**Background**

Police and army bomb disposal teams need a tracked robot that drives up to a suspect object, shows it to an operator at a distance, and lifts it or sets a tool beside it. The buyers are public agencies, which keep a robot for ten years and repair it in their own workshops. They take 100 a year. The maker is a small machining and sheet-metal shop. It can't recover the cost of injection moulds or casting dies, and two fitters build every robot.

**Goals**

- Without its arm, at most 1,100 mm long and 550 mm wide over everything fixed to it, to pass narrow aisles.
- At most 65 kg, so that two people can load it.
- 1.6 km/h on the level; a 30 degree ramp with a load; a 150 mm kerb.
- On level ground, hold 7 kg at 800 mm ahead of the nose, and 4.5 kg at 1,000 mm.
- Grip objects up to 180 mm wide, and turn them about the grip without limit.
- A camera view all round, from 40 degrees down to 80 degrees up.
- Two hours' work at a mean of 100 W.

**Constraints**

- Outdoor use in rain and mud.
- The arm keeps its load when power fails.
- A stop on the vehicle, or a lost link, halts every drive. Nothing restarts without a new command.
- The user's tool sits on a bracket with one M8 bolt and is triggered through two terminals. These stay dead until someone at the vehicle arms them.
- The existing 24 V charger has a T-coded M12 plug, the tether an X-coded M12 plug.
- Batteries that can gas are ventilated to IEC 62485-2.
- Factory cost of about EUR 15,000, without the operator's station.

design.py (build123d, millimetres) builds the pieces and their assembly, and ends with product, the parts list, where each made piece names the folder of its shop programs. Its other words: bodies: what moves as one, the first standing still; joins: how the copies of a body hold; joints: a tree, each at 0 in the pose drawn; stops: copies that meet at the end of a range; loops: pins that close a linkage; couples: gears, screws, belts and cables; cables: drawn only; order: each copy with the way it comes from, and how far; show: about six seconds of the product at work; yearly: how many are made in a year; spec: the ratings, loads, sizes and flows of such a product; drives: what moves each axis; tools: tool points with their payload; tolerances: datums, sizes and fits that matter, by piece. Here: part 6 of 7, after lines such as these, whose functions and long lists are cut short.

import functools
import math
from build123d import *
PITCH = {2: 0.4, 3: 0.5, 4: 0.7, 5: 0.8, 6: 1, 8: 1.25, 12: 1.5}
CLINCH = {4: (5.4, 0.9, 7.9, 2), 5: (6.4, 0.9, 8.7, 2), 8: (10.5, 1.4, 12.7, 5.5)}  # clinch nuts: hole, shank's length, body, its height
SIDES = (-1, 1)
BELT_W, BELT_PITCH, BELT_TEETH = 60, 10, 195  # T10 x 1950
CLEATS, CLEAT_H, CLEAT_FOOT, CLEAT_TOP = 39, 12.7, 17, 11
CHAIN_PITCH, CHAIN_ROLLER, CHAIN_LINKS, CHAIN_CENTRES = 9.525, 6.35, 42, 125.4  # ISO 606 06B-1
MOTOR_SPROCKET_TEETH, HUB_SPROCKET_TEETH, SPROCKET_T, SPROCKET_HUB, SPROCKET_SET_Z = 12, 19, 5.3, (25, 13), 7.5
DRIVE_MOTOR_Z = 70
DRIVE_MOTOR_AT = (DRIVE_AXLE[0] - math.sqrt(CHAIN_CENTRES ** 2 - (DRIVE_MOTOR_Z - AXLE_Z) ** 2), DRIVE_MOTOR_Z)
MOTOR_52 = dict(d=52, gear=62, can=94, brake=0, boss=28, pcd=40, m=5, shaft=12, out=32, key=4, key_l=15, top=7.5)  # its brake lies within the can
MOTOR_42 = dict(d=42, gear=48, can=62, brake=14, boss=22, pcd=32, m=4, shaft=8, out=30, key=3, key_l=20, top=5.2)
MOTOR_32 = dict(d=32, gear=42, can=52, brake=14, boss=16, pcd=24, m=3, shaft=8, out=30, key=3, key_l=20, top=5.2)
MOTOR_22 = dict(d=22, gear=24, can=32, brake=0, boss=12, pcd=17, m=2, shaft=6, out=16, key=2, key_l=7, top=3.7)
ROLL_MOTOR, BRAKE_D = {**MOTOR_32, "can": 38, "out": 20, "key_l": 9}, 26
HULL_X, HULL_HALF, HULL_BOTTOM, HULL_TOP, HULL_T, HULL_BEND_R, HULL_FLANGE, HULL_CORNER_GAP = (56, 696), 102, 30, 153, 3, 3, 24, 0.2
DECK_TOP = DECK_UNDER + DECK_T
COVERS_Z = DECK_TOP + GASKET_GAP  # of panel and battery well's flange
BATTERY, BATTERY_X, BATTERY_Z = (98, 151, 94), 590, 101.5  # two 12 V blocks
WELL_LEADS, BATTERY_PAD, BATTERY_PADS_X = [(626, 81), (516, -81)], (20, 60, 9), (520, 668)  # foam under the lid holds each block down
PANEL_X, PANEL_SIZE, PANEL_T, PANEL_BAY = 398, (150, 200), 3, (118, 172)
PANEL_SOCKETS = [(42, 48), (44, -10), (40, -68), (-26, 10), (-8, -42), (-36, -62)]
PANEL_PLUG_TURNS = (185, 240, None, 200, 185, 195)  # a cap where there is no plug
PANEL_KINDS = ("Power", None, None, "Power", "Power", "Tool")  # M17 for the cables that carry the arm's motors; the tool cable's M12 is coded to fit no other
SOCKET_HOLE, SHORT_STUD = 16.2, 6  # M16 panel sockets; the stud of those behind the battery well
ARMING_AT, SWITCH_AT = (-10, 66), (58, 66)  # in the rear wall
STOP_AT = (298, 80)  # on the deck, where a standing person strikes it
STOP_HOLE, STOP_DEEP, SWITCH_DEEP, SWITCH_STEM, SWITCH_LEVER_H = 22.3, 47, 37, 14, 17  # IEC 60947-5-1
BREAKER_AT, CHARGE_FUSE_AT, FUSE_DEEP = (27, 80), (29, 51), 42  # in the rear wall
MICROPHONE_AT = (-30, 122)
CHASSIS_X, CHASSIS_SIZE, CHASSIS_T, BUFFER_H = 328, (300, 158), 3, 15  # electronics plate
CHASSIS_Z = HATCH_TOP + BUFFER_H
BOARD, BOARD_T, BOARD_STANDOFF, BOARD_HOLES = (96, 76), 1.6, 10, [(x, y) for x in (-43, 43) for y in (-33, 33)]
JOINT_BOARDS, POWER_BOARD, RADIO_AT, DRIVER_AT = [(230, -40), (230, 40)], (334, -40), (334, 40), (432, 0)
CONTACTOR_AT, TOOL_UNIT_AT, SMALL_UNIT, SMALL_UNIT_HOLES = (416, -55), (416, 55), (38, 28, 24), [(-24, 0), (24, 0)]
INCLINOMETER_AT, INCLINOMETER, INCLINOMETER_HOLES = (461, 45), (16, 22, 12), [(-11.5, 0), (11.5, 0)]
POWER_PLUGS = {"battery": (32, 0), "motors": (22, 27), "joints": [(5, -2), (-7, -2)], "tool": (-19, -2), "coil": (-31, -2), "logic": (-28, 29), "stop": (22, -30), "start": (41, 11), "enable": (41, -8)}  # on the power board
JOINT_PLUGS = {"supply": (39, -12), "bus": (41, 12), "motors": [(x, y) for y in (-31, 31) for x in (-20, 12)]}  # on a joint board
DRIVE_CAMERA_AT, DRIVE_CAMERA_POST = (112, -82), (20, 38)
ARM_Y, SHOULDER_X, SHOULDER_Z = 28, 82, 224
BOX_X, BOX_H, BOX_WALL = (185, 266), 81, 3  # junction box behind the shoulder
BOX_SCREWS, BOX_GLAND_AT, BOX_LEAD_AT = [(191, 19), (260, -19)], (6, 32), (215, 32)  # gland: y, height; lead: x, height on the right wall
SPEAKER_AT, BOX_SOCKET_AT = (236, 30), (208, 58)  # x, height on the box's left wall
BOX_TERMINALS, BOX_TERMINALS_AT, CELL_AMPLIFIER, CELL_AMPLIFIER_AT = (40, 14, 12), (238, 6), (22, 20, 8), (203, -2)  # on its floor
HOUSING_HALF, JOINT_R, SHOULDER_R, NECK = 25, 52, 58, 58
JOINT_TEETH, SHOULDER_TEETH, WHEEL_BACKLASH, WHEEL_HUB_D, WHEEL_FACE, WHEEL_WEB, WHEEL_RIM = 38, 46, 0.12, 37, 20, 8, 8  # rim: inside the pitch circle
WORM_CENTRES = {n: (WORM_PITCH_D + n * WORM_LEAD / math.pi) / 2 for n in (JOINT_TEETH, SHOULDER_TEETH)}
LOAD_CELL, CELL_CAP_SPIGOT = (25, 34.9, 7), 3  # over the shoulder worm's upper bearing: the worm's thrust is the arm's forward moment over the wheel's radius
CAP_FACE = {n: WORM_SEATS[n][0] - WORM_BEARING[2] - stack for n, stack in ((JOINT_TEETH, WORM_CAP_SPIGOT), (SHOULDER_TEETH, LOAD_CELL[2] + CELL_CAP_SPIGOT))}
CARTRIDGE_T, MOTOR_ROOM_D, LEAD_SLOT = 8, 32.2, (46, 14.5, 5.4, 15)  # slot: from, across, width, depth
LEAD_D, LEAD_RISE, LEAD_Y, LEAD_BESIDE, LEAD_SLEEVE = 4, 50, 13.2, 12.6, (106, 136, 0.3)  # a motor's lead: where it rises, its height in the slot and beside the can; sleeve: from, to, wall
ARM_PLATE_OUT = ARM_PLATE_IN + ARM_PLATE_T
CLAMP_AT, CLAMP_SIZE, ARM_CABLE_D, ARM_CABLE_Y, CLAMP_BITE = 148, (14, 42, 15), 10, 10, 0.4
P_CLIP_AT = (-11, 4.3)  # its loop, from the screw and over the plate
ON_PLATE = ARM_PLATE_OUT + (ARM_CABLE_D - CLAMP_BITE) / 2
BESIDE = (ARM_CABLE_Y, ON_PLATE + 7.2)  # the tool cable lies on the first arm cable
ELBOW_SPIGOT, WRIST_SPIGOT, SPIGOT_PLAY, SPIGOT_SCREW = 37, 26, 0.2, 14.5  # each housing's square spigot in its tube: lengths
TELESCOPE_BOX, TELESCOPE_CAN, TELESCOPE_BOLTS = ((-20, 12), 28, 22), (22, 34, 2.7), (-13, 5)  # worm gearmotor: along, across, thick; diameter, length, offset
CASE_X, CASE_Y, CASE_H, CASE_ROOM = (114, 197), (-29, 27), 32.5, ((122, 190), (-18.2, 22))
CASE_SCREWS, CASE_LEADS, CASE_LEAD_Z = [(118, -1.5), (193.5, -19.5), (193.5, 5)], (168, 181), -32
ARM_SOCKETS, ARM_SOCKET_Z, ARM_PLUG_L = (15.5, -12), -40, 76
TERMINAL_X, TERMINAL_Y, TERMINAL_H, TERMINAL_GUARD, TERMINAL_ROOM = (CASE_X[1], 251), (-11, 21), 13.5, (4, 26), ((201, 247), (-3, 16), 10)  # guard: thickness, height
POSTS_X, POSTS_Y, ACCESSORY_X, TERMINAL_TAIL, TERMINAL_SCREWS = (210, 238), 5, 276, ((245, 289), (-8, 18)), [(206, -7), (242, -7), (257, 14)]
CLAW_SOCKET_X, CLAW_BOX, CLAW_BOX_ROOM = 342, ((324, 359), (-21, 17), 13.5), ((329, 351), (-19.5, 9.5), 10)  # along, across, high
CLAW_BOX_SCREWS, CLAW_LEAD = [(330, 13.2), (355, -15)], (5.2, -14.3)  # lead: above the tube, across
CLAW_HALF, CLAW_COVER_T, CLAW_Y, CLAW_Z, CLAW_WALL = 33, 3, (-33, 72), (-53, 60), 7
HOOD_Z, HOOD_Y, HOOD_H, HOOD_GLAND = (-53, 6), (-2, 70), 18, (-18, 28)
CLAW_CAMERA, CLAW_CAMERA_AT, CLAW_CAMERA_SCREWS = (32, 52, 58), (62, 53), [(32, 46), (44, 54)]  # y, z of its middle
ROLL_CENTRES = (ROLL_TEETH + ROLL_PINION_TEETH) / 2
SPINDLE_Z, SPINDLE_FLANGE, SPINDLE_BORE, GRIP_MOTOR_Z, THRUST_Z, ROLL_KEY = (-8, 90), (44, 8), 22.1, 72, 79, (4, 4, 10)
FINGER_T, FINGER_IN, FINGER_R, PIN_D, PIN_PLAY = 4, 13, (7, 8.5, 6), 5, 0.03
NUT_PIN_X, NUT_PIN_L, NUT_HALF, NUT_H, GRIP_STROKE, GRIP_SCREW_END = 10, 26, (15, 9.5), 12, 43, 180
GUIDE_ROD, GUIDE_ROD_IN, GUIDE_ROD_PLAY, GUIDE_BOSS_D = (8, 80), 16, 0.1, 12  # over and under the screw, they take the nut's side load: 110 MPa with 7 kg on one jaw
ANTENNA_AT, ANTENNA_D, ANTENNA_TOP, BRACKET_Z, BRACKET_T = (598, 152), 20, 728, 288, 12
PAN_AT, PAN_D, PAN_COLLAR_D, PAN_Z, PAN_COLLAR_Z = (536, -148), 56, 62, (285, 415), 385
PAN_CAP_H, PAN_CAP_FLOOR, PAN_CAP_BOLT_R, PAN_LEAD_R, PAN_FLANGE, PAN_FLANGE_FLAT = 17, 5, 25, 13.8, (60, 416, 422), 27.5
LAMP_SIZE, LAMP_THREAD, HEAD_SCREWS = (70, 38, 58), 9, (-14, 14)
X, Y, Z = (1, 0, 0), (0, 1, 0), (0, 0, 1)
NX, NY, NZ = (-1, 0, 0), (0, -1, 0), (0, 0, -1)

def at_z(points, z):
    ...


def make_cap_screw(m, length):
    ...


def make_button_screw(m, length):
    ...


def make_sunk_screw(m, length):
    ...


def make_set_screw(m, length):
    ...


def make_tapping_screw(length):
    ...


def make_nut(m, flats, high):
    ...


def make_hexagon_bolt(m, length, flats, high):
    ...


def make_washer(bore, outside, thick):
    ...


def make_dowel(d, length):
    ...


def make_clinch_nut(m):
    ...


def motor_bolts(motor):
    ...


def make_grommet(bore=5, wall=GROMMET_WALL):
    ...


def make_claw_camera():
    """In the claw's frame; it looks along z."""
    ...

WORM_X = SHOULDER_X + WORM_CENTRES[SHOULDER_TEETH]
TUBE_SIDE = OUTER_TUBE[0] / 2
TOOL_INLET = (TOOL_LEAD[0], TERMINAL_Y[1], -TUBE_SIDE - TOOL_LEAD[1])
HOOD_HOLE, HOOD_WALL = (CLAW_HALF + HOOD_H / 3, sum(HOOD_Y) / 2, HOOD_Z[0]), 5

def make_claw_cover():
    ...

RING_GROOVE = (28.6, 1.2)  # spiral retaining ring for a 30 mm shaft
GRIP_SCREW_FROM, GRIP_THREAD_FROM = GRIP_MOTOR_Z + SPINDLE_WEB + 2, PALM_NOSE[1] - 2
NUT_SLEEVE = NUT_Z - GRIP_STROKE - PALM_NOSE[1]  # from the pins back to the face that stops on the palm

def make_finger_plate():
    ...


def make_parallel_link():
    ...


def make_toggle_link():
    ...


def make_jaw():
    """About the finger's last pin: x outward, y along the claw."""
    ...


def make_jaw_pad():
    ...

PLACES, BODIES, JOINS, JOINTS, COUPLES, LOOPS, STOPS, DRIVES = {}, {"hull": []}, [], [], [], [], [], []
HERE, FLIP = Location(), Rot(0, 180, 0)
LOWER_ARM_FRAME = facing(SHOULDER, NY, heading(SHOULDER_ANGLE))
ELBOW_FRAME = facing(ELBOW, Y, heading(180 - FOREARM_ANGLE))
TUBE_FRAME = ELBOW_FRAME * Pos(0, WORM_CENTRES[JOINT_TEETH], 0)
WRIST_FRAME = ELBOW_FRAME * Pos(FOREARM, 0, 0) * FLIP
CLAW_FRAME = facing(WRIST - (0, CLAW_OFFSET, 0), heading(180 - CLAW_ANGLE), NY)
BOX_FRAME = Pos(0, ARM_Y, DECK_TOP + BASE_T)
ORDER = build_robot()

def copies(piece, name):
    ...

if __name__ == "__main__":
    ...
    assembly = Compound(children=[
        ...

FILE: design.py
        *copies(make_dowel(*GUIDE_ROD), "Guide rod"),  # Guide rod
        *copies(make_dowel(PIN_D, NUT_PIN_L), "Nut pin"),  # Nut pin
        *copies(make_parallel_link(), "Parallel link"),  # Parallel link
        *copies(make_dowel(PIN_D, 24), "Link pin"),  # Link pin
        *copies(make_jaw(), "Jaw"),  # Jaw
        *copies(make_jaw_pad(), "Jaw pad"),  # Jaw pad
        *copies(make_toggle_link(), "Toggle link"),  # Toggle link
        *copies(make_dowel(PIN_D, 35), "Finger pin"),  # Finger pin
        *copies(make_finger_plate(), "Finger plate"),  # Finger plate
        *copies(make_washer(RING_GROOVE[0], 33, RING_GROOVE[1]), "Retaining ring"),  # Retaining ring
        *copies(make_claw_cover(), "Claw cover"),  # Claw cover
        *copies(make_claw_camera(), "Claw camera"),  # Claw camera
        *copies(make_grommet(), "Grommet"),  # Grommet
        *copies(make_grommet(4), "Lead grommet"),  # Lead grommet
        *copies(make_button_screw(3, 6), "Button screw M3x6"),  # Button screw M3x6
        *copies(make_button_screw(3, 8), "Button screw M3x8"),  # Button screw M3x8
        *copies(make_button_screw(3, 10), "Button screw M3x10"),  # Button screw M3x10
        *copies(make_button_screw(3, 25), "Button screw M3x25"),  # Button screw M3x25
        *copies(make_button_screw(4, 8), "Button screw M4x8"),  # Button screw M4x8
        *copies(make_button_screw(4, 10), "Button screw M4x10"),  # Button screw M4x10
        *copies(make_button_screw(4, 12), "Button screw M4x12"),  # Button screw M4x12
        *copies(make_button_screw(5, 8), "Button screw M5x8"),  # Button screw M5x8
        *copies(make_button_screw(5, 8), "Thread locked button screw M5x8"),  # Thread locked button screw M5x8
        *copies(make_button_screw(5, 12), "Button screw M5x12"),  # Button screw M5x12
        *copies(make_button_screw(5, 16), "Button screw M5x16"),  # Button screw M5x16
        *copies(make_button_screw(5, 25), "Button screw M5x25"),  # Button screw M5x25
        *copies(make_button_screw(6, 25), "Button screw M6x25"),  # Button screw M6x25
        *copies(make_cap_screw(2, 6), "Cap screw M2x6"),  # Cap screw M2x6
        *copies(make_cap_screw(2, 8), "Cap screw M2x8"),  # Cap screw M2x8
        *copies(make_cap_screw(3, 8), "Cap screw M3x8"),  # Cap screw M3x8
        *copies(make_cap_screw(3, 16), "Cap screw M3x16"),  # Cap screw M3x16
        *copies(make_cap_screw(3, 35), "Cap screw M3x35"),  # Cap screw M3x35
        *copies(make_cap_screw(4, 16), "Cap screw M4x16"),  # Cap screw M4x16
        *copies(make_cap_screw(4, 20), "Cap screw M4x20"),  # Cap screw M4x20
        *copies(make_cap_screw(6, 50), "Cap screw M6x50"),  # Cap screw M6x50
        *copies(make_clinch_nut(4), "Clinch nut M4"),  # Clinch nut M4
        *copies(make_clinch_nut(5), "Clinch nut M5"),  # Clinch nut M5
        *copies(make_clinch_nut(8), "Clinch nut M8"),  # Clinch nut M8
        *copies(make_sunk_screw(3, 8), "Countersunk screw M3x8"),  # Countersunk screw M3x8
        *copies(make_sunk_screw(3, 10), "Countersunk screw M3x10"),  # Countersunk screw M3x10
        *copies(make_sunk_screw(3, 12), "Countersunk screw M3x12"),  # Countersunk screw M3x12
        *copies(make_sunk_screw(3, 16), "Countersunk screw M3x16"),  # Countersunk screw M3x16
        *copies(make_sunk_screw(4, 12), "Countersunk screw M4x12"),  # Countersunk screw M4x12
        *copies(make_sunk_screw(4, 20), "Countersunk screw M4x20"),  # Countersunk screw M4x20
        *copies(make_sunk_screw(6, 20), "Countersunk screw M6x20"),  # Countersunk screw M6x20
        *copies(make_hexagon_bolt(6, 20, 10, 4), "Hexagon bolt M6x20"),  # Hexagon bolt M6x20
        *copies(make_hexagon_bolt(6, 20, 10, 4), "Thread locked hexagon bolt M6x20"),  # Thread locked hexagon bolt M6x20
        *copies(make_hexagon_bolt(8, 100, 13, 5.3), "Hexagon bolt M8x100"),  # Hexagon bolt M8x100
        *copies(make_nut(8, 13, 6.8), "Nut M8"),  # Nut M8
        *copies(make_nut(4, 7, 2.2), "Thin nut M4"),  # Thin nut M4
        *copies(make_nut(12, 15, 2.8), "Panel nut M12"),  # Panel nut M12
        *copies(make_nut(16, 19, 2.5), "Panel nut M16"),  # Panel nut M16
        *copies(make_nut(22, 26, 2.5), "Panel nut M22"),  # Panel nut M22
        *copies(make_set_screw(6, 6), "Set screw M6x6"),  # Set screw M6x6
        *copies(make_set_screw(6, 12), "Set screw M6x12"),  # Set screw M6x12
        *copies(make_tapping_screw(9.5), "Tapping screw 2.9x9.5"),  # Tapping screw 2.9x9.5
        *copies(make_button_screw(4, 10), "Thread locked button screw M4x10"),  # Thread locked button screw M4x10
        *copies(make_button_screw(5, 16), "Thread locked button screw M5x16"),  # Thread locked button screw M5x16
        *copies(make_button_screw(8, 20), "Thread locked button screw M8x20"),  # Thread locked button screw M8x20
        *copies(make_button_screw(8, 55), "Thread locked button screw M8x55"),  # Thread locked button screw M8x55
        *copies(make_button_screw(8, 70), "Thread locked button screw M8x70"),  # Thread locked button screw M8x70
        *copies(make_cap_screw(5, 12), "Thread locked cap screw M5x12"),  # Thread locked cap screw M5x12
        *copies(make_cap_screw(8, 30), "Thread locked cap screw M8x30"),  # Thread locked cap screw M8x30
        *copies(make_sunk_screw(4, 8), "Thread locked countersunk screw M4x8"),  # Thread locked countersunk screw M4x8
        *copies(make_sunk_screw(4, 10), "Thread locked countersunk screw M4x10"),  # Thread locked countersunk screw M4x10
        *copies(make_sunk_screw(4, 16), "Thread locked countersunk screw M4x16"),  # Thread locked countersunk screw M4x16
        *copies(make_sunk_screw(8, 25), "Thread locked countersunk screw M8x25"),  # Thread locked countersunk screw M8x25
        *copies(make_set_screw(3, 6), "Nylon patch set screw M3x6"),  # Nylon patch set screw M3x6
        *copies(make_set_screw(4, 10), "Nylon patch set screw M4x10"),  # Nylon patch set screw M4x10
        *copies(make_set_screw(4, 10), "Thread locked set screw M4x10"),  # Thread locked set screw M4x10
        *copies(make_set_screw(4, 20), "Thread locked set screw M4x20"),  # Thread locked set screw M4x20
        *copies(make_set_screw(5, 6), "Thread locked set screw M5x6"),  # Thread locked set screw M5x6
        *copies(make_button_screw(6, 25), "Thread locked wheel screw M6x25"),  # Thread locked wheel screw M6x25
    ])

# ---------------------------------------------------------------- pieces
AL, AL_SHEET, AL_HARD, STEEL, ALLOY_STEEL, STAINLESS = "aluminium 6061-T6", "aluminium 5052-H32", "aluminium 7075-T6", "steel C45", "alloy steel 42CrMo4", "stainless steel 303"
BRONZE, ACETAL, NYLON, RUBBER = "phosphor bronze", "acetal (POM)", "PA12", "rubber NR"
OLIVE, GREY, BLACK, BRIGHT, BLACK_PLASTIC = "#383b36 paint", "#62665f paint", "#1b1b1d anodised aluminium", "aluminium", "black plastic"
MADE = {
    (AL, OLIVE): ["Outer plate", "Inner plate", "Access cover", "Hatch", "Arm base", "Shoulder housing", "Arm brace", "Elbow housing", "Wrist housing", "Outer tube"],
    (AL, GREY): ["Deck"],
    (AL, BLACK): ["Road disc", "Front disc", "Drive disc", "Standoff", "Motor sleeve", "Camera post", "Shoulder cover", "Joint cover", "Worm cap", "Cell cap", "Hub cap", "Joint ring", "Telescope case", "Claw housing", "Gear cover",
                  "Inner tube", "Socket box", "Palm", "Jaw", "Antenna bracket", "Mast clamp", "Pan housing", "Pan cap", "Pan spindle", "Yoke barrel", "Barrel cap", "Tilt case", "Case baffle"],
    (AL, BRIGHT): ["Hull rib", "Axle sleeve", "Drive cup", "Frame spacer", "Connector panel", "Tray post", "Electronics plate", "Motor ring", "Shoulder flange", "Tool mount"],
    (AL_SHEET, OLIVE): ["Hull tub"],
    (AL_HARD, OLIVE): ["Arm plate"],
    (AL_HARD, BLACK): ["Finger plate", "Toggle link", "Roll spindle"],
    ("structural steel S355", "black paint"): ["Frame post", "Side bar", "Cross bar"],
    (STEEL, "blackened steel"): ["Wheel hub", "Drive hub", "Jack post", "Roll gear", "Roll pinion", "Claw flange"],
    ("stainless steel 420", "stainless steel"): ["Rack", "Telescope pinion", "Telescope idler"],
    (ALLOY_STEEL, "steel"): ["Shoulder worm", "Joint worm", "Joint shaft", "Wrist shaft"],
    (ALLOY_STEEL, "blackened steel"): ["Parallel link"],
    (STAINLESS, "stainless steel"): ["Grip screw", "Tilt shaft", "Roller post"],
    ("stainless steel 304", "stainless steel"): ["Handle", "Battery tray"],
    (BRONZE, "bronze"): ["Grip nut"],
    (ACETAL, BLACK_PLASTIC): ["Belt guide", "Slide strip", "Ramp strip", "Tail skid", "Chain roller", "Cable clamp", "Terminal block"],
    ("PTFE", "#5a3a22 plastic"): ["Slide pad"],
    (NYLON, BLACK_PLASTIC): ["Camera housing", "Camera lid", "Tilt cover", "Battery well", "Vent hood"],
    (NYLON, "#1d1a26 plastic"): ["Claw cover"],
    (NYLON, "#383b36 plastic"): ["Junction box", "Box lid"],
    ("ASA", "#62665f plastic"): ["Battery lid"],
    (RUBBER, "black rubber"): ["Jaw pad"],
    ("rubber EPDM", "black rubber"): ["Tube wiper", "Claw gasket", "Camera gasket", "Box gasket"],
    ("foam", "black foam"): ["Deck gasket", "Hatch gasket", "Panel gasket", "Lid gasket", "Flange gasket", "Sleeve gasket", "Battery pad"],
    ("FR4", "green"): ["Power board", "Joint board"],
}
PIECES = {name: {"folder": name.lower().replace(" ", "_"), "material": material, "finish": finish} for (material, finish), names in MADE.items() for name in names}
SCREW_STANDARDS = {"cap screw": "ISO4762", "button screw": "ISO7380", "wheel screw": "ISO7380", "countersunk screw": "ISO10642", "set screw": "ISO4026", "hexagon bolt": "ISO4017", "tapping screw": "TAPPING",
                   "nut": "ISO4032", "thin nut": "ISO4035", "clinch nut": "CLINCH"}
BRIGHT_SCREWS = ("Thread locked button screw M8x55", "Thread locked button screw M5x8", "Button screw M3x6")  # in the side plates
for name in PLACES:
    kind, _, size = name.removeprefix("Thread locked ").removeprefix("Nylon patch ").rpartition(" ")  # a patch where locking compound would crack the slip rings' plastic
    if kind.lower() in SCREW_STANDARDS:
        bright = kind.lower() in ("wheel screw", "nut", "thin nut", "clinch nut") or name in BRIGHT_SCREWS
        PIECES[name] = {"bought": f"{SCREW_STANDARDS[kind.lower()]} {size}", "finish": "stainless steel" if bright else "blackened steel"}


def thread(male, d, pitch, z0, z1, at=(0, 0)):
    return {"male": male, "d": d, "pitch": pitch, "from": [*at, z0], "to": [*at, z1]}


def tapped_toward(m, points, way, depth):
    return [{"male": False, "d": m, "pitch": PITCH[m], "from": list(p), "to": list(Vector(p) + Vector(way) * depth)} for p in points]


def bought(name, sold_as, material, finish, grams, *threads):
    PIECES[name] = {"bought": sold_as, "material": material, "finish": finish, "grams": grams, **({"threads": list(threads)} if threads else {})}


for name, sold_as, grams in (("Wheel bearing", "sealed ball bearing 6807-2RS, 35 x 47 x 7", 29), ("Joint bearing", "sealed ball bearing 6905-2RS, 25 x 42 x 9", 42), ("Roll bearing", "sealed ball bearing 6806-2RS, 30 x 42 x 7", 25),
                             ("Worm bearing", "angular contact ball bearing 7202 B, 15 x 35 x 11", 45), ("Pan bearing", "sealed ball bearing 6805-2RS, 25 x 37 x 7", 22), ("Tilt bearing", "sealed ball bearing 6801-2RS, 12 x 21 x 5", 6)):
    bought(name, sold_as, "bearing steel 100Cr6", "steel", round(0.7 * grams, 1))
    bought(name + " inner ring", sold_as, "bearing steel 100Cr6", "steel", round(0.3 * grams, 1))
ENCODER, BRAKE = "with multi-turn absolute encoder", "with multi-turn absolute encoder and spring brake"
for name, motor, rating, grams in (("Track motor", MOTOR_52, "24 V 200 W, 28:1, 8.6 N m, with encoder and spring brake", 1850), ("Shoulder motor", MOTOR_42, f"24 V 70 W, 128:1, {BRAKE}", 900),
                                   ("Elbow motor", MOTOR_32, f"24 V 45 W, 190:1, {BRAKE}", 480), ("Wrist motor", MOTOR_32, f"24 V 45 W, 86:1, {BRAKE}", 460), ("Roll motor", ROLL_MOTOR, f"24 V 15 W, 318:1, {BRAKE}", 400),
                                   ("Grip motor", MOTOR_22, f"24 V 17 W, 72:1, {ENCODER}", 120), ("Pan motor", MOTOR_22, f"24 V 5 W, 1621:1, {ENCODER}", 120), ("Tilt motor", MOTOR_22, f"24 V 5 W, 850:1, {ENCODER}", 120)):
    sold_as = f"planetary gear motor {motor['d']} mm, {rating}, suppressed"
    shaft_grams = round(motor["shaft"] ** 2 * (motor["out"] + 10) * 0.0062)
    bought(name, sold_as, "steel", "steel", grams - shaft_grams, *tapped_toward(motor["m"], at_z(motor_bolts(motor), 0), NZ, 2.5 * motor["m"]))
    bought(name + " shaft", sold_as, "steel", "steel", shaft_grams)
for name, finish, grams in (("Telescope motor", BLACK, 215), ("Telescope motor shaft", "steel", 11)):
    bought(name, f"self-locking worm gear motor 24 V 15 W, 4 N m at 17 rpm, {ENCODER}, sealed shaft, suppressed", "steel", finish, grams)
PIECES["Telescope motor"]["threads"] = tapped_toward(3, [(x, -TELESCOPE_BOX[1] / 2, -TELESCOPE_BOX[2] / 2) for x in TELESCOPE_BOLTS], Y, 6)
for name, teeth, grams in (("Shoulder wheel", SHOULDER_TEETH, 760), ("Joint wheel", JOINT_TEETH, 540)):
    bought(name, f"throated worm wheel, module 2, {teeth} teeth, single start, right hand, CuSn12Ni, 25 H7 bore with two keyways, greased", BRONZE, "bronze", grams)
for name, grams in (("Thrust bearing", 12.4), ("Thrust bearing washer", 7.6)):
    bought(name, "axial ball bearing 51100, greased", "bearing steel 100Cr6", "steel", grams)
for name, grams in (("Slip ring", 16), ("Slip ring stub", 2)):
    bought(name, "capsule slip ring 22 mm, 8 ways, 2 A", "PC", BLACK_PLASTIC, grams)
for name, grams in (("Pan slip ring", 35), ("Pan slip ring rotor", 15)):
    bought(name, "through-bore slip ring 12.7 x 33, 12 ways, 2 A", "PC", BLACK_PLASTIC, grams)
ARMING_SWITCH = "key switch 22 mm, IP67, key free when off, 2 NO, 24 V 6 A"
STOP_BUTTON, MAIN_SWITCH = "emergency stop button 22 mm, IP67, 30 mm head, twist release, 1 NC", "battery isolator, rotary, 32 V 100 A, IP67, M22 stem, with screwed lever"
for name, sold_as in (("Stop button", STOP_BUTTON), ("Arming switch", ARMING_SWITCH)):
    bought(name, sold_as, "PA6", BLACK_PLASTIC, 14, thread(True, 22, 1.5, 0, -13))
    bought(name + " ring", sold_as, "PA6", "grey plastic", 4, thread(False, 22, 1.5, 0, 6))
    bought(name + " contacts", sold_as, "PA6", "grey plastic", 17)
bought("Stop button head", STOP_BUTTON, "PA6", "red plastic", 9)

bought("Main switch", MAIN_SWITCH, "PA6", BLACK_PLASTIC, 80, thread(True, 22, 1, 0, SWITCH_STEM), thread(False, 3, PITCH[3], SWITCH_STEM + 8, SWITCH_STEM - 1))
bought("Main switch lever", MAIN_SWITCH, "PA6", BLACK_PLASTIC, 8)
bought("Main breaker", "thermal circuit breaker 32 V 50 A, push to reset, sealing boot, M16x1 stem", "PA6", BLACK_PLASTIC, 45, thread(True, 16, 1, 0, 8))
bought("Charge fuse holder", "panel fuse holder, IP67, M16x1 mounting, with a 6.3 x 32 fuse of 5 A", "PA6", BLACK_PLASTIC, 18, thread(True, 16, 1, 0, -12))
bought("Contactor", "sealed DC contactor 24 V 70 A, 1 NO, coil 2 W, M5 terminals", "PA6", BLACK_PLASTIC, 60)
bought("Tool unit", "two-command firing output unit 24 V 3 A, two isolated outputs, current limited, RS-485, outputs shorted at rest", "aluminium", BLACK, 50)
bought("Inclinometer", "two-axis inclinometer 12 V, 0.1 degree, RS-485", "aluminium", BLACK, 12)
bought("Load cell", "ring force sensor 25 x 35 x 7, 10 kN, strain gauge bridge, sealed, lead from its bore", "stainless steel 420", "stainless steel", 22)
bought("Cell amplifier", "potted strain gauge amplifier 12 V, RS-485, with plug", "PA6", BLACK_PLASTIC, 6)
bought("Box terminals", "plug-in spring terminal strip, 2 x 10 ways of 8 A, 3.5 mm pitch, keyed", "PA6", "green plastic", 12)
bought("Vent", "membrane vent plug M12x1.5, IP67", "PA6", BLACK_PLASTIC, 2, thread(True, 12, 1.5, 0, -7))  # evens out the sealed hull's pressure
for name, size, flats, grams in (("Panel nut M12", (12, 1.5), (15, 2.8), 2), ("Panel nut M16", (16, 1), (19, 2.5), 2.5), ("Panel nut M22", (22, 1), (26, 2.5), 4)):
    bought(name, "thin panel nut M{}x{}, hexagon {}, {} thick, brass".format(*size, *flats), "brass", "nickel", grams, thread(False, *size, 0, flats[1]))
COUPLING, COUPLING_NUT = thread(True, 12, 1, 4, 13), thread(False, 12, 1, 4, 13)  # IEC 61076-2-101
M17 = "17 ways of 3.6 A, IP67, keyed N, H or S for its own cable"
for name, kind, stud in (("Socket", "17 ways, A-coded", 12), ("Tool socket", "4 ways and screen, B-coded", 12), ("Charge socket", "T-coded, 12 A", SHORT_STUD), ("Tether socket", "X-coded", 12)):
    bought(name, f"M12 panel socket, {kind}, IP67, M16x1 mounting", "brass", "nickel", 22, thread(True, 16, 1, 0, -stud), COUPLING)
bought("Short socket", "M12 panel socket, 17 ways, IP67, short M16x1 mounting", "brass", "nickel", 16, thread(True, 16, 1, 0, -4), COUPLING)
bought("Power socket", f"M17 panel socket, {M17}, M16x1 mounting", "brass", "nickel", 30, thread(True, 16, 1, 0, -12), thread(True, 17, 1, 4, 13))
bought("Power plug", f"M17 angled cable plug, {M17}", "TPU", BLACK_PLASTIC, 40, thread(False, 17, 1, 4, 13))
bought("Arm socket", f"M17 panel socket, {M17}, long body", "brass", "nickel", 40, thread(True, 12, 1.5, 0, -7), thread(True, 17, 1, 21, 30))
bought("Arm plug", f"M17 cable plug, {M17}, with bend relief", "TPU", BLACK_PLASTIC, 40, thread(False, 17, 1, 21, 30))
bought("Angled plug", "M12 angled cable plug, 17 ways, IP67", "TPU", BLACK_PLASTIC, 24, COUPLING_NUT)
bought("Tool plug", "M12 angled cable plug, 4 ways and screen, B-coded, IP67", "TPU", BLACK_PLASTIC, 24, COUPLING_NUT)
bought("Claw plug", "M12 angled cable plug, 17 ways, IP67, yellow", "TPU", "#e8c410 plastic", 24, COUPLING_NUT)
bought("Antenna socket", "coaxial panel socket, 50 ohm, IP67, M16x1 mounting", "brass", "nickel", 22, thread(True, 16, 1, 0, -SHORT_STUD), COUPLING)
bought("Antenna plug", "coaxial cable plug, 50 ohm, IP67", "TPU", BLACK_PLASTIC, 20, COUPLING_NUT)
bought("Socket cap", "M12 sealing cap", "brass", "nickel", 12, COUPLING_NUT)
bought("Binding post", "insulated binding post, M4 stud", "PA6", "#d0281e plastic", 6, thread(True, 4, 0.7, 0, -8))
bought("Accessory socket", "M8 panel socket with knurled cap", "brass", "#8c9090 paint", 14, thread(True, 8, 1, 0, -3.5))
bought("Microphone", "weatherproof microphone, M16x1 mounting", "PA6", BLACK_PLASTIC, 25, thread(True, 16, 1, 0, -12))
bought("Speaker", "weatherproof speaker 36 mm, 8 ohm 2 W", "PA6", BLACK_PLASTIC, 12)
bought("Antenna", "2.4 GHz glass-fibre antenna, 8 dBi, M12 stud", "glass fibre", BLACK_PLASTIC, 160, thread(True, 12, 1.75, 0, -BRACKET_T))
bought("Drive camera", "bullet camera 12 V 2 W, IP67", "aluminium", BLACK, 160, thread(False, 6, 1, 0, 10))
bought("Claw camera", "box camera with two LEDs, 12 V 2 W, IP67", "aluminium", "#8a8886 paint", 110, *tapped_toward(3, [(CLAW_HALF, y, z) for z, y in CLAW_CAMERA_SCREWS], X, 7))
bought("Zoom camera", "zoom block camera 12 V 3 W", "ABS", BLACK_PLASTIC, 140, *tapped_toward(3, [(x, 0, 0) for x in HEAD_SCREWS], Y, 7))
bought("Lamp", "LED work lamp 24 V 6 W, IP67", "aluminium", "#2a2e34 paint", 170, *tapped_toward(4, [(x, 0, 0) for x in HEAD_SCREWS], Y, LAMP_THREAD))
bought("Camera glass", "round glass window 38 x 1.5", "glass", "clear", 4)
bought("Radio unit", "control and video radio unit 12 V 8 W, RS-485, with link and start outputs, a status input and an antenna socket", "aluminium", BRIGHT, 220)
bought("Motor driver", "three-channel motor driver 24 V, 3 x 20 A, with encoder inputs, brake outputs and a hard-wired enable input", "aluminium", BLACK, 180)
bought("Battery", "sealed lead-acid battery 12 V 12 Ah", "ABS", BLACK_PLASTIC, 4050)
bought("Grommet", "rubber cable grommet, 5 mm cable, 8 mm hole", "rubber", "black rubber", 0.4)
bought("Well grommet", "rubber cable grommet, 5 mm cable, 8 mm hole, 2 mm wall", "rubber", "black rubber", 0.3)
bought("Small grommet", "rubber cable grommet, 4 mm cable, 8 mm hole", "rubber", "black rubber", 0.4)
bought("Lead grommet", "rubber cable grommet, 4 mm cable, 8 mm hole, 5 mm wall", "rubber", "black rubber", 0.4)
bought("Lead sleeve", "adhesive-lined heat-shrink tube 50 mm, 30 long", "PE", BLACK_PLASTIC, 1)
bought("Tilt cover seal", "O-ring of 2.5 mm cord, 350 long, EPDM", "rubber EPDM", "black rubber", 2)
bought("Yoke plug", "wire-to-wire plug and socket, 2 x 6 ways of 1 A, 1.25 mm pitch, keyed and latched", "PA6", "white plastic", 0.8)
bought("P clip", "rubber-lined steel P-clip for a 4 mm cable, M5", "steel", "zinc steel", 4.4)
bought("Cable tie", "cable tie 4.8 x 200, nylon, 220 N, UV-stabilised", "PA6", BLACK_PLASTIC, 1.3)
for name, grams in (("Left corner seal", 6), ("Right corner seal", 6), ("Lead seal", 0.4)):
    bought(name, "polyurethane sealant from the cartridge", "rubber", "black rubber", grams)
bought("Large stop ring", "shim ring 6 x 12 x 1, steel, DIN 988", "steel", "steel", 0.7)
bought("Small stop ring", "shim ring 4 x 8 x 1, steel, DIN 988", "steel", "steel", 0.3)
bought("Worm shim", "shim ring 25 x 35 x 0.5, steel, DIN 988", "steel", "steel", 1.8)
bought("Circlip", "shaft circlip DIN 471 12 x 1, groove 11.5 x 1.1", "spring steel", "blackened steel", 0.5)
bought("Clinch nut M8", "self-clinching nut M8, for a 10.5 mm hole", "steel", "zinc steel", 3.7, thread(False, 8, PITCH[8], CLINCH[8][3], -CLINCH[8][1]))
bought("Buffer", "rubber buffer mount 15 x 15 M4, two tapped holes", "rubber", "black rubber", 6, thread(False, 4, 0.7, 0, 6), thread(False, 4, 0.7, BUFFER_H, BUFFER_H - 6))
bought("Board standoff", "brass board spacer M3 x 10, male and female", "brass", "brass", 2, thread(True, 3, 0.5, 0, -6), thread(False, 3, 0.5, BOARD_STANDOFF, BOARD_STANDOFF - 6))
bought("Thumb screw", "knurled thumb screw DIN 464 M4 x 12", "stainless steel 303", "stainless steel", 7, thread(True, 4, 0.7, 0, -12))
bought("Panel knob", "fluted knob 20 mm with an M4 x 10 stud", "PA6", BLACK_PLASTIC, 6, thread(True, 4, 0.7, 0, -10))
bought("Track belt", f"timing belt {BELT_W} T10 x {BELT_TEETH * BELT_PITCH}, polyurethane with steel cords, with {CLEATS} welded-on polyurethane cleats", "TPU", "#5c5956 rubber", 1040)
bought("Tilt belt", "timing belt HTD 3M x 279, 6 wide", "rubber", "black rubber", 5)
bought("Small pulley", "timing pulley HTD 3M, 18 teeth, one flange, 6 mm keyed bore", "aluminium", BRIGHT, 4)
bought("Large pulley", "timing pulley HTD 3M, 36 teeth, one flange, 12 mm bore with flat", "aluminium", BRIGHT, 17)
bought("Chain", f"roller chain ISO 606 06B-1, {CHAIN_LINKS} links", "steel", "blackened steel", 165)
bought("Motor sprocket", "sprocket 06B-1, 12 teeth, 12 mm keyed bore, tapped M5", "steel", "blackened steel", 65, *tapped_toward(5, [(0, SPROCKET_HUB[0] / 2, SPROCKET_SET_Z)], NY, 6.5))
bought("Joint key", "parallel key DIN 6885 B 8 x 7 x 25", "steel C45", "steel", 11)
bought("Roll key", "parallel key DIN 6885 A 4 x 4 x 10", "steel C45", "steel", 1)
bought("Guide rod", "hardened and ground stainless pin ISO 8734 8 m6 x 80, C1", "stainless steel 420", "stainless steel", 31)
bought("Large washer", "large or penny washer ISO7093 M8, 24 x 2, zinc steel", "steel", "zinc steel", 6)
bought("Roller washer", "large or penny washer ISO7093 M6, 18 x 1.6, zinc steel", "steel", "zinc steel", 2.8)
bought("Retaining ring", "spiral retaining ring for a 30 mm shaft", "spring steel", "steel", 2)
bought("Idler bush", "wrapped plain bearing 8 x 10 x 6, bronze with PTFE lining", BRONZE, "bronze", 1.3)
bought("Rack brush", "round brush 10 mm, nylon bristles 3.5 long", "PA6", BLACK_PLASTIC, 0.3)
PIECES.update({"Gland": {"bought": "GLAND M12", "finish": BLACK_PLASTIC}, "Stop pin": {"bought": "ISO2338 5x12"}, "Cover dowel": {"bought": "ISO2338 4x16"}, "Strip pin": {"bought": "ISO2338 6x40", "finish": "stainless steel"},
               "Idler pin": {"bought": "ISO2338 8x16", "finish": "stainless steel"}, "Wrist stop pin": {"bought": "ISO2338 10x25"}, "Tilt stop pin": {"bought": "ISO2338 3x8"},
               "Standoff O ring": {"bought": "ORING 11x1.5"}, "Pan O ring": {"bought": "ORING 34x1.5"},
               "Drive dowel": {"bought": "ISO2338 6x16"}, "Insert M3x6": {"bought": "INSERT M3x6"}, "Link pin": {"bought": "ISO2338 5x24"}, "Nut pin": {"bought": "ISO2338 5x26"}, "Finger pin": {"bought": "ISO2338 5x35"}})
PIECES["Grip screw"]["threads"] = [thread(True, 8, PITCH[8], GRIP_THREAD_FROM, GRIP_SCREW_END)]
PIECES["Grip nut"]["threads"] = [thread(False, 8, PITCH[8], NUT_H / 2, -NUT_SLEEVE)]


# ---------------------------------------------------------------- cables
CABLES = []


def cable(d, *runs, finish="black rubber", widest=6):
    """Each run is a body, a frame and corners in it. Corners are rounded as widely as their legs allow, up to widest diameters."""
    bodies, points = zip(*[(body, (frame * Pos(*p)).position) for body, frame, *corners in runs for p in corners])
    legs = [b - a for a, b in zip(points, points[1:])]
    turns = [0, *[math.tan(math.radians(u.get_angle(v)) / 2) for u, v in zip(legs, legs[1:])], 0]
    room = [leg.length / (a + b + 1e-6) for leg, a, b in zip(legs, turns, turns[1:])]
    through = [[bodies[0], points[0], legs[0].normalized()]]
    ends = [(k, j, s * min(widest * d, room[k - 1], room[k]) * turns[k]) for k in range(1, len(legs)) for j, s in ((k - 1, -1), (k, 1))]
    for k, j, cut in [*ends, (len(legs), len(legs) - 1, 0)]:
        way = legs[j].normalized()
        if (points[k] + way * cut - through[-1][1]).length > 1:
            through.append([bodies[k], points[k] + way * cut, way])
    CABLES.append({"d": d, "finish": finish, "through": [[body, [round(c, 2) for c in at], [round(c, 4) for c in way]] for body, at, way in through]})


def in_hull(d, *corners, **more):
    cable(d, ("hull", HERE, *corners), **more)


def on_board(board, plug, height):
    """Down from a height into a plug on a board."""
    x, y = board[0] + plug[0], board[1] + plug[1]
    return [(x, y, height), (x, y, CHASSIS_Z + CHASSIS_T + BOARD_STANDOFF + BOARD_T)]


def on_power(plug, height, shift=0):
    return on_board((POWER_BOARD[0], POWER_BOARD[1] + shift), POWER_PLUGS[plug], height)


def on_unit(unit, x, y, height):
    return [(unit[0] + x, unit[1] + y, height), (unit[0] + x, unit[1] + y, CHASSIS_Z + CHASSIS_T + 24)]


def under_panel(k, height, shift=0):
    x, y = PANEL_SOCKETS[k]
    return [(PANEL_X + x, y + shift, height), (PANEL_X + x, y + shift, COVERS_Z + PANEL_T - 12)]


def from_panel(k, run):
    """Out of an angled plug on the panel."""
    return ("hull", Pos(PANEL_X, 0, COVERS_Z + PANEL_T + 27) * Pos(*PANEL_SOCKETS[k]) * Rot(0, 0, PANEL_PLUG_TURNS[k]), (46, 0, 0), (46 + run, 0, 0))


# supply
POLE_X, POLE_Z = [BATTERY_X + s * BATTERY[0] / 2 + 20 for s in SIDES], BATTERY_Z + BATTERY[2] + 3.3
SWITCH_BACK, STOP_BACK, FUSE_BACK, SOCKET_BACK, SHORT_BACK = [HULL_X[1] - deep for deep in (HULL_T + SWITCH_DEEP, STOP_DEEP, FUSE_DEEP, 12, SHORT_STUD)]


def on_fuse(at, x, side):
    """From x onto one of a fuse holder's two tabs."""
    return [(x, at[0], at[1] + 3.5 * side), (FUSE_BACK, at[0], at[1] + 3.5 * side)]


RED = {"finish": "red rubber"}
in_hull(5, (POLE_X[0] + 3, -62, POLE_Z), (590, -62, POLE_Z), (620, 62, POLE_Z), (POLE_X[1] - 3, 62, POLE_Z), **RED)  # 6 mm2, as all the 5 mm leads of the supply
in_hull(5, (POLE_X[0] + 3, 62, POLE_Z), (578, 62, POLE_Z), (596, 81, POLE_Z), (*WELL_LEADS[0], POLE_Z), (*WELL_LEADS[0], 82), *on_fuse(BREAKER_AT, 626, 1), widest=3.1, **RED)
in_hull(5, *on_fuse(BREAKER_AT, 636, -1)[::-1], (636, 58, 76), (SWITCH_BACK, 58, 76), **RED)
in_hull(5, (SWITCH_BACK, 58, 58), (630, 58, 58), (612, 0, 86), (500, 0, 86), (470, -40, 98), *on_unit(CONTACTOR_AT, 10, -6, 98), widest=4, **RED)
in_hull(5, *on_unit(CONTACTOR_AT, -10, 6, 96)[::-1], *on_unit(DRIVER_AT, -28, -8, 96), **RED)
in_hull(5, (POLE_X[1] - 3, -62, POLE_Z), (630, -62, POLE_Z), (610, -81, POLE_Z), (*WELL_LEADS[1], POLE_Z), (*WELL_LEADS[1], 80), (488, -81, 80), (470, -62, 104), *on_unit(DRIVER_AT, 28, -22, 104), widest=3.3)
in_hull(3, *on_unit(CONTACTOR_AT, 10, 6, 108)[::-1], *on_power("battery", 108, -1.5), **RED)
in_hull(3, *on_unit(DRIVER_AT, 28, -12, 116)[::-1], *on_power("battery", 116, 1.5))
for s, start, height, finish in ((-1, (CONTACTOR_AT, -10, -6), 102, RED), (1, (DRIVER_AT, 28, -2), 122, {})):
    in_hull(4, *on_unit(*start, height)[::-1], *on_board((POWER_BOARD[0] + 3.6 * s, POWER_BOARD[1]), POWER_PLUGS["motors"], height), **finish)
in_hull(3, *on_power("coil", 126)[::-1], *on_unit(CONTACTOR_AT, 0, -10, 126))
in_hull(3, (*STOP_AT, DECK_TOP - STOP_DEEP), (*STOP_AT, 88), (326, -10, 88), *on_power("stop", 88))
in_hull(3, *on_power("start", 92)[::-1], *on_unit(RADIO_AT, 14, -24, 92))
in_hull(3, *on_power("enable", 86)[::-1], *on_unit(DRIVER_AT, -28, -22, 86))
# tool outlet
in_hull(4, *on_power("tool", 94)[::-1], (380, -80, 94), (450, -76, 84), (484, -36, 66), (504, 0, 66), (610, 0, 66), (STOP_BACK - 20, ARMING_AT[0], 58), (STOP_BACK, ARMING_AT[0], 58))
in_hull(4, (STOP_BACK, ARMING_AT[0], 76), (STOP_BACK - 20, ARMING_AT[0], 76), (610, 0, 76), (504, 0, 76), (470, 44, 90), *on_unit(TOOL_UNIT_AT, 10, 6, 90))
in_hull(3, *on_unit(RADIO_AT, 26, 24, 88)[::-1], *on_unit(TOOL_UNIT_AT, -10, 6, 88))
in_hull(4, *on_unit(TOOL_UNIT_AT, 0, -6, 118)[::-1], *under_panel(5, 118))
# charging
in_hull(3, (SHORT_BACK, 88, 120), (660, 90, 120), (650, 90, 84), (634, 84, 44), *on_fuse(CHARGE_FUSE_AT, 634, -1), **RED)
in_hull(3, *on_fuse(CHARGE_FUSE_AT, 642, 1)[::-1], (642, 62, 76), (SWITCH_BACK, 62, 76), **RED)
in_hull(3, (SHORT_BACK, 83, 124), (670, 84, 124), (664, 84, 38), (634, 72, 38), (612, 0, 38), (506, 0, 38), (490, 8, 92), *on_unit(DRIVER_AT, 28, 8, 92), widest=4)
# from the power board
in_hull(4, *on_power("logic", 96)[::-1], *on_unit(RADIO_AT, -26, -20, 96))
for board, plug, height in zip(JOINT_BOARDS, POWER_PLUGS["joints"][::-1], (90, 106)):
    in_hull(5, *on_board(POWER_BOARD, plug, height)[::-1], *on_board(board, JOINT_PLUGS["supply"], height))
# control
for board, y in zip(JOINT_BOARDS, (-8, 4)):
    in_hull(4, *on_unit(RADIO_AT, -26, y, 116)[::-1], *on_board(board, JOINT_PLUGS["bus"], 116))
in_hull(4, *on_unit(RADIO_AT, 26, -22, 94)[::-1], *on_unit(DRIVER_AT, -28, 16, 94))
in_hull(4, (HULL_X[0] + 12, *MICROPHONE_AT), (180, MICROPHONE_AT[0], 122), (230, 20, 128), *on_unit(RADIO_AT, -26, 18, 128))
in_hull(4, (SHORT_BACK, -84, 122), (656, -85, 122), (650, -84, 45), (612, 0, 45), (512, 0, 45), (480, -8, 112), (410, 30, 122), *on_unit(RADIO_AT, 26, 0, 122), widest=4)  # antenna
in_hull(3, (*INCLINOMETER_AT, CHASSIS_Z + CHASSIS_T + INCLINOMETER[2]), (*INCLINOMETER_AT, 78), (390, 36, 84), *on_unit(RADIO_AT, 26, -10, 84))
in_hull(4, (SOCKET_BACK, -58, 66), (645, -58, 66), (612, 0, 54), (510, 0, 54), (484, 42, 70), (430, 60, 96), *on_unit(RADIO_AT, 26, 14, 96))  # tether
# motors in the hull, and the panel's sockets
for s in SIDES:
    in_hull(7, (DRIVER_AT[0] + 33, s * 22, 60), (500, s * 22, 60), (DRIVE_MOTOR_AT[0] - 25, s * 24, DRIVE_MOTOR_Z))
in_hull(5, *on_unit(DRIVER_AT, -28, 4, 90)[::-1], (168, -6, 90), (168, ARM_Y, 64), (WORM_X + 26, ARM_Y + 38, 56), (WORM_X - 12, ARM_Y + 46, 56), (WORM_X - 8, ARM_Y + 18, 56))
for board, plug, k, height, shift in ((0, 0, 0, 130, 0), (0, 1, 4, 100, -4), (0, 3, 1, 112, -3), (1, 0, 4, 134, 0), (1, 1, 3, 124, 0), (1, 2, 3, 104, 4), (1, 3, 1, 120, 3)):
    in_hull(4, *on_board(JOINT_BOARDS[board], JOINT_PLUGS["motors"][plug], height)[::-1], *under_panel(k, height, shift))
for k in range(PANEL_KINDS.index("Tool")):
    in_hull(3, *on_unit(RADIO_AT, -12 + 5 * k, 22 - 8 * k, 108 + 5 * k)[::-1], *under_panel(k, 108 + 5 * k, 5))
# over the deck
INTO_CASE = [("telescope", TUBE_FRAME, (CASE_X[0] - ARM_PLUG_L - run, y, ARM_SOCKET_Z), (CASE_X[0] - ARM_PLUG_L, y, ARM_SOCKET_Z)) for y, run in zip(ARM_SOCKETS, (22, 26))]
cable(ARM_CABLE_D, from_panel(3, 18), ("hull", HERE, (275, -42, 168), (222, -84, 166), (165, -42, 168), (78, -42, 168)), ("lower arm", LOWER_ARM_FRAME, (75, ARM_CABLE_Y, ON_PLATE), (285, ARM_CABLE_Y, ON_PLATE)),
      ("lower arm", HERE, (62, -40, 590)), ("forearm", HERE, (178, -42, 592), (182, -42, 680), (104, -42, 682)), INTO_CASE[0])  # arm cable 1
cable(ARM_CABLE_D, from_panel(4, 20), ("hull", HERE, (285, -54, 166), (222, -112, 166), (160, -52, 180), (98, -40, 180)), ("lower arm", LOWER_ARM_FRAME, (80, -ARM_CABLE_Y, ON_PLATE), (270, -ARM_CABLE_Y, ON_PLATE)),
      ("lower arm", HERE, (84, -30, 578)), ("forearm", HERE, (190, -28, 578), (194, -28, 672), (116, -26, 672)), INTO_CASE[1])  # arm cable 2
IN_TOOL_CLIP = (-P_CLIP_AT[0], ARM_PLATE_OUT + CLAMP_SIZE[2] + P_CLIP_AT[1])
cable(4, from_panel(5, 20), ("hull", HERE, (215, -72, 184), (160, -66, 166), (72, -52, 166)), ("lower arm", LOWER_ARM_FRAME, (75, *BESIDE), (CLAMP_AT - 25, *IN_TOOL_CLIP), (CLAMP_AT + 25, *IN_TOOL_CLIP), (215, *BESIDE), (285, *BESIDE)),
      ("lower arm", HERE, (62, -47.5, 590)), ("forearm", HERE, (178, -49.5, 592), (182, -49.5, 680), (104, -49.5, 682)),
      ("telescope", TUBE_FRAME, (16, 21, -47), (70, 30, -48), (140, 32, -48), (202, 42, -46), (TOOL_INLET[0], 42, TOOL_INLET[2]), (TOOL_INLET[0], 27, TOOL_INLET[2]), Vector(TOOL_INLET) - (0, 7, 0)), widest=15)  # tool cable, along arm cable 1
cable(6, from_panel(0, 20), ("hull", BOX_FRAME, (BOX_X[1] + 55, *BOX_GLAND_AT), (BOX_X[1] - 10, *BOX_GLAND_AT)))  # box cable
# in the junction box, and from the load cell
in_box = lambda *corners: ("hull", BOX_FRAME, *corners)
on_terminals = lambda x, y, height: [(BOX_TERMINALS_AT[0] + x, BOX_TERMINALS_AT[1] + y, z) for z in (BOX_WALL + BOX_TERMINALS[2], height)]
on_amplifier = lambda x, y, height: [(CELL_AMPLIFIER_AT[0] + x, y, z) for z in (height, BOX_WALL + CELL_AMPLIFIER[2])]
cable(3, in_box(*on_terminals(6, 0, BOX_GLAND_AT[1]), (BOX_X[1] - 10, *BOX_GLAND_AT)))
cable(3, in_box(*on_terminals(-2, 0, SPEAKER_AT[1]), (SPEAKER_AT[0], -16.5, SPEAKER_AT[1])))
cable(3, in_box(*on_terminals(-7, 4, 44), (BOX_SOCKET_AT[0] + 2, 6, BOX_SOCKET_AT[1]), (BOX_SOCKET_AT[0] + 2, -13, BOX_SOCKET_AT[1])))
cable(2, in_box(*on_terminals(-17, -4, 23), *on_amplifier(4, -10, 23)))
CELL_Z = SHOULDER_Z - CAP_FACE[SHOULDER_TEETH] - CELL_CAP_SPIGOT - LOAD_CELL[2] / 2
cable(1, ("hull", HERE, (WORM_X - LOAD_CELL[0] / 2, ARM_Y, CELL_Z), (WORM_X, ARM_Y, CELL_Z), (WORM_X, ARM_Y, CELL_Z + 4)))
cable(4, ("hull", HERE, (WORM_X, ARM_Y, CELL_Z + 4), (WORM_X, ARM_Y, 300)), in_box(*on_amplifier(0, 0, BOX_H + 32)), widest=3.1)
cable(6, ("hull", BOX_FRAME, (BOX_SOCKET_AT[0] + 46, -52, BOX_SOCKET_AT[1]), (300, -52, BOX_SOCKET_AT[1])),
      ("hull", Pos(*DRIVE_CAMERA_AT, DECK_TOP + DRIVE_CAMERA_POST[1] + 25), (190, -6, -12), (110, 0, 0), (68, 0, 0)))  # drive camera
MAST_PLUG_Z = PAN_Z[0] - PAN_CAP_H - 27
cable(6, from_panel(1, 50), ("hull", HERE, (440, -136, 174), (680, -136, 174), (680, PAN_AT[1], MAST_PLUG_Z), (PAN_AT[0] + 46, PAN_AT[1], MAST_PLUG_Z)))  # mast cable
cable(6, ("hull", HERE, (*ANTENNA_AT, BRACKET_Z - 10), (*ANTENNA_AT, 215), (680, 138, 172), (712, 90, 170), (712, -40, 170), (724, -92, 194), (800, -92, 194), (800, -84, 122), (HULL_X[1] + 48, -84, 122)))  # antenna
# on the arm
LEAD_TOP = LEAD_Y + 6 * LEAD_D + 0.5
IN_SLOT = lambda body, frame: (body, frame * Pos(0, WORM_CENTRES[JOINT_TEETH], 0), (LEAD_RISE, LEAD_TOP, LEAD_SLOT[1]), (LEAD_RISE, LEAD_Y, LEAD_SLOT[1]), (NECK + ELBOW_SPIGOT, LEAD_Y, LEAD_SLOT[1]),
                               (LEAD_SLEEVE[0] - 2, LEAD_BESIDE, LEAD_BESIDE), (LEAD_SLEEVE[1] + 3, LEAD_BESIDE, LEAD_BESIDE), (LEAD_SLEEVE[1] + 10, 10.5, 10.5))
IN_CLIP = (P_CLIP_AT[0], -ARM_PLATE_OUT - P_CLIP_AT[1])
cable(3, in_box(*on_terminals(-12, -4, 27), (BOX_LEAD_AT[0], 6, BOX_LEAD_AT[1]), (BOX_LEAD_AT[0], 15, BOX_LEAD_AT[1])))
cable(4, in_box(*[(BOX_LEAD_AT[0], y, BOX_LEAD_AT[1]) for y in (15, 48, 72)], (170, 66, 10), (120, 52, 16)),
      ("lower arm", LOWER_ARM_FRAME, (70, *IN_CLIP), (230, *IN_CLIP), (320, -95, -24)), ("forearm", TUBE_FRAME, (-84, 44, 16), (4, LEAD_TOP, LEAD_SLOT[1])), IN_SLOT("forearm", ELBOW_FRAME))  # elbow motor
on_boom = lambda *corners: ("telescope", TUBE_FRAME, *corners)
SOCKET_BACKS, UNDER_GROMMETS = [(CASE_X[0] + 7, y, ARM_SOCKET_Z) for y in ARM_SOCKETS], [(x, CASE_ROOM[1][1] - 1, CASE_LEAD_Z) for x in CASE_LEADS]
UNDER_CAN, TOP = -TUBE_SIDE - 2.5, TUBE_SIDE + LEAD_D / 2 + 0.3
ROUND_CAN = [SOCKET_BACKS[1], (129, -14, -36), (132, -11, UNDER_CAN), (135, 15, UNDER_CAN)]
# single cores in the case and the terminal block
cable(2, on_boom(SOCKET_BACKS[0], (150, 15, -37), (CASE_LEADS[1], 14.5, CASE_LEAD_Z), UNDER_GROMMETS[1]))
cable(2, on_boom(*ROUND_CAN, (CASE_LEADS[0], 14.5, CASE_LEAD_Z), UNDER_GROMMETS[0]))
cable(2, on_boom(SOCKET_BACKS[1], (CASE_X[0] + 9.7, -4, ARM_SOCKET_Z - 2)))  # telescope motor
IN_BLOCK = Vector(TOOL_INLET) - (0, 7, 0)
for x in POSTS_X:
    cable(2, on_boom(IN_BLOCK, (IN_BLOCK.X, POSTS_Y + 1, IN_BLOCK.Z), (x, POSTS_Y + 1, -TUBE_SIDE - 5)))  # tool outlet
cable(2, on_boom(IN_BLOCK, (IN_BLOCK.X + 6, 11, UNDER_CAN), (POSTS_X[1], 11, UNDER_CAN), (POSTS_X[1] + 12, POSTS_Y, UNDER_CAN), (ACCESSORY_X - 6, POSTS_Y, UNDER_CAN), (ACCESSORY_X, POSTS_Y, -TUBE_SIDE - TERMINAL_ROOM[2])))
IN_BOX = (CLAW_BOX[0][0] + 8, TUBE_SIDE + CLAW_LEAD[0], CLAW_LEAD[1])
cable(5, on_boom(UNDER_GROMMETS[1], (CASE_LEADS[1], 50, CASE_LEAD_Z), (206, 46, -22), (226, *IN_BOX[1:]), IN_BOX))  # to the claw's socket
cable(2, on_boom(IN_BOX, (CLAW_SOCKET_X - 2, IN_BOX[1] - 1, CLAW_LEAD[1]), (CLAW_SOCKET_X, IN_BOX[1] - 1, -4), (CLAW_SOCKET_X, TUBE_SIDE + CLAW_BOX[2] - 4, 0)))
cable(4, on_boom(UNDER_GROMMETS[0], (CASE_LEADS[0], 46, CASE_LEAD_Z), (176, 42, 6), (202, TOP, 20.5), (376, TOP, 20.5), (412, LEAD_TOP, -LEAD_SLOT[1])), IN_SLOT("telescope", WRIST_FRAME), widest=3.6)  # wrist motor
SPLICE = (HOOD_HOLE[0], 50, sum(HOOD_Z) / 2)  # under the hood
PLUG_Y = TUBE_SIDE + CLAW_BOX[2] + 27
cable(5, on_boom((CLAW_SOCKET_X + 46, PLUG_Y, 0), (416, PLUG_Y, 0), (410, 56, -55), (345, 36, -75)), ("claw", CLAW_FRAME, *[(*HOOD_HOLE[:2], z) for z in (-150, -66, -45, -34)], SPLICE))  # claw cable
cable(3, ("claw", CLAW_FRAME, SPLICE, (SPLICE[0], ROLL_CENTRES - 2, SPLICE[2] - 4), (BRAKE_D / 2, ROLL_CENTRES, -34)))  # roll motor
cable(3, ("claw", CLAW_FRAME, SPLICE, (SPLICE[0], 14, -30), (14, 2, -31), (0, 0, -30), (0, 0, -19)))  # slip ring
cable(2, ("palm", CLAW_FRAME, (0, 0, SPINDLE_Z[0] + 21), (0, 0, GRIP_MOTOR_Z - 56)))  # grip motor
cable(5, ("claw", CLAW_FRAME, (52, 36, 40), (52, 8, 40), (96, 10, 10), (98, *HOOD_GLAND[::-1]), (42, *HOOD_GLAND[::-1])))  # claw camera
cable(2, ("claw", CLAW_FRAME, (42, *HOOD_GLAND[::-1]), (32, 30, -20), SPLICE))
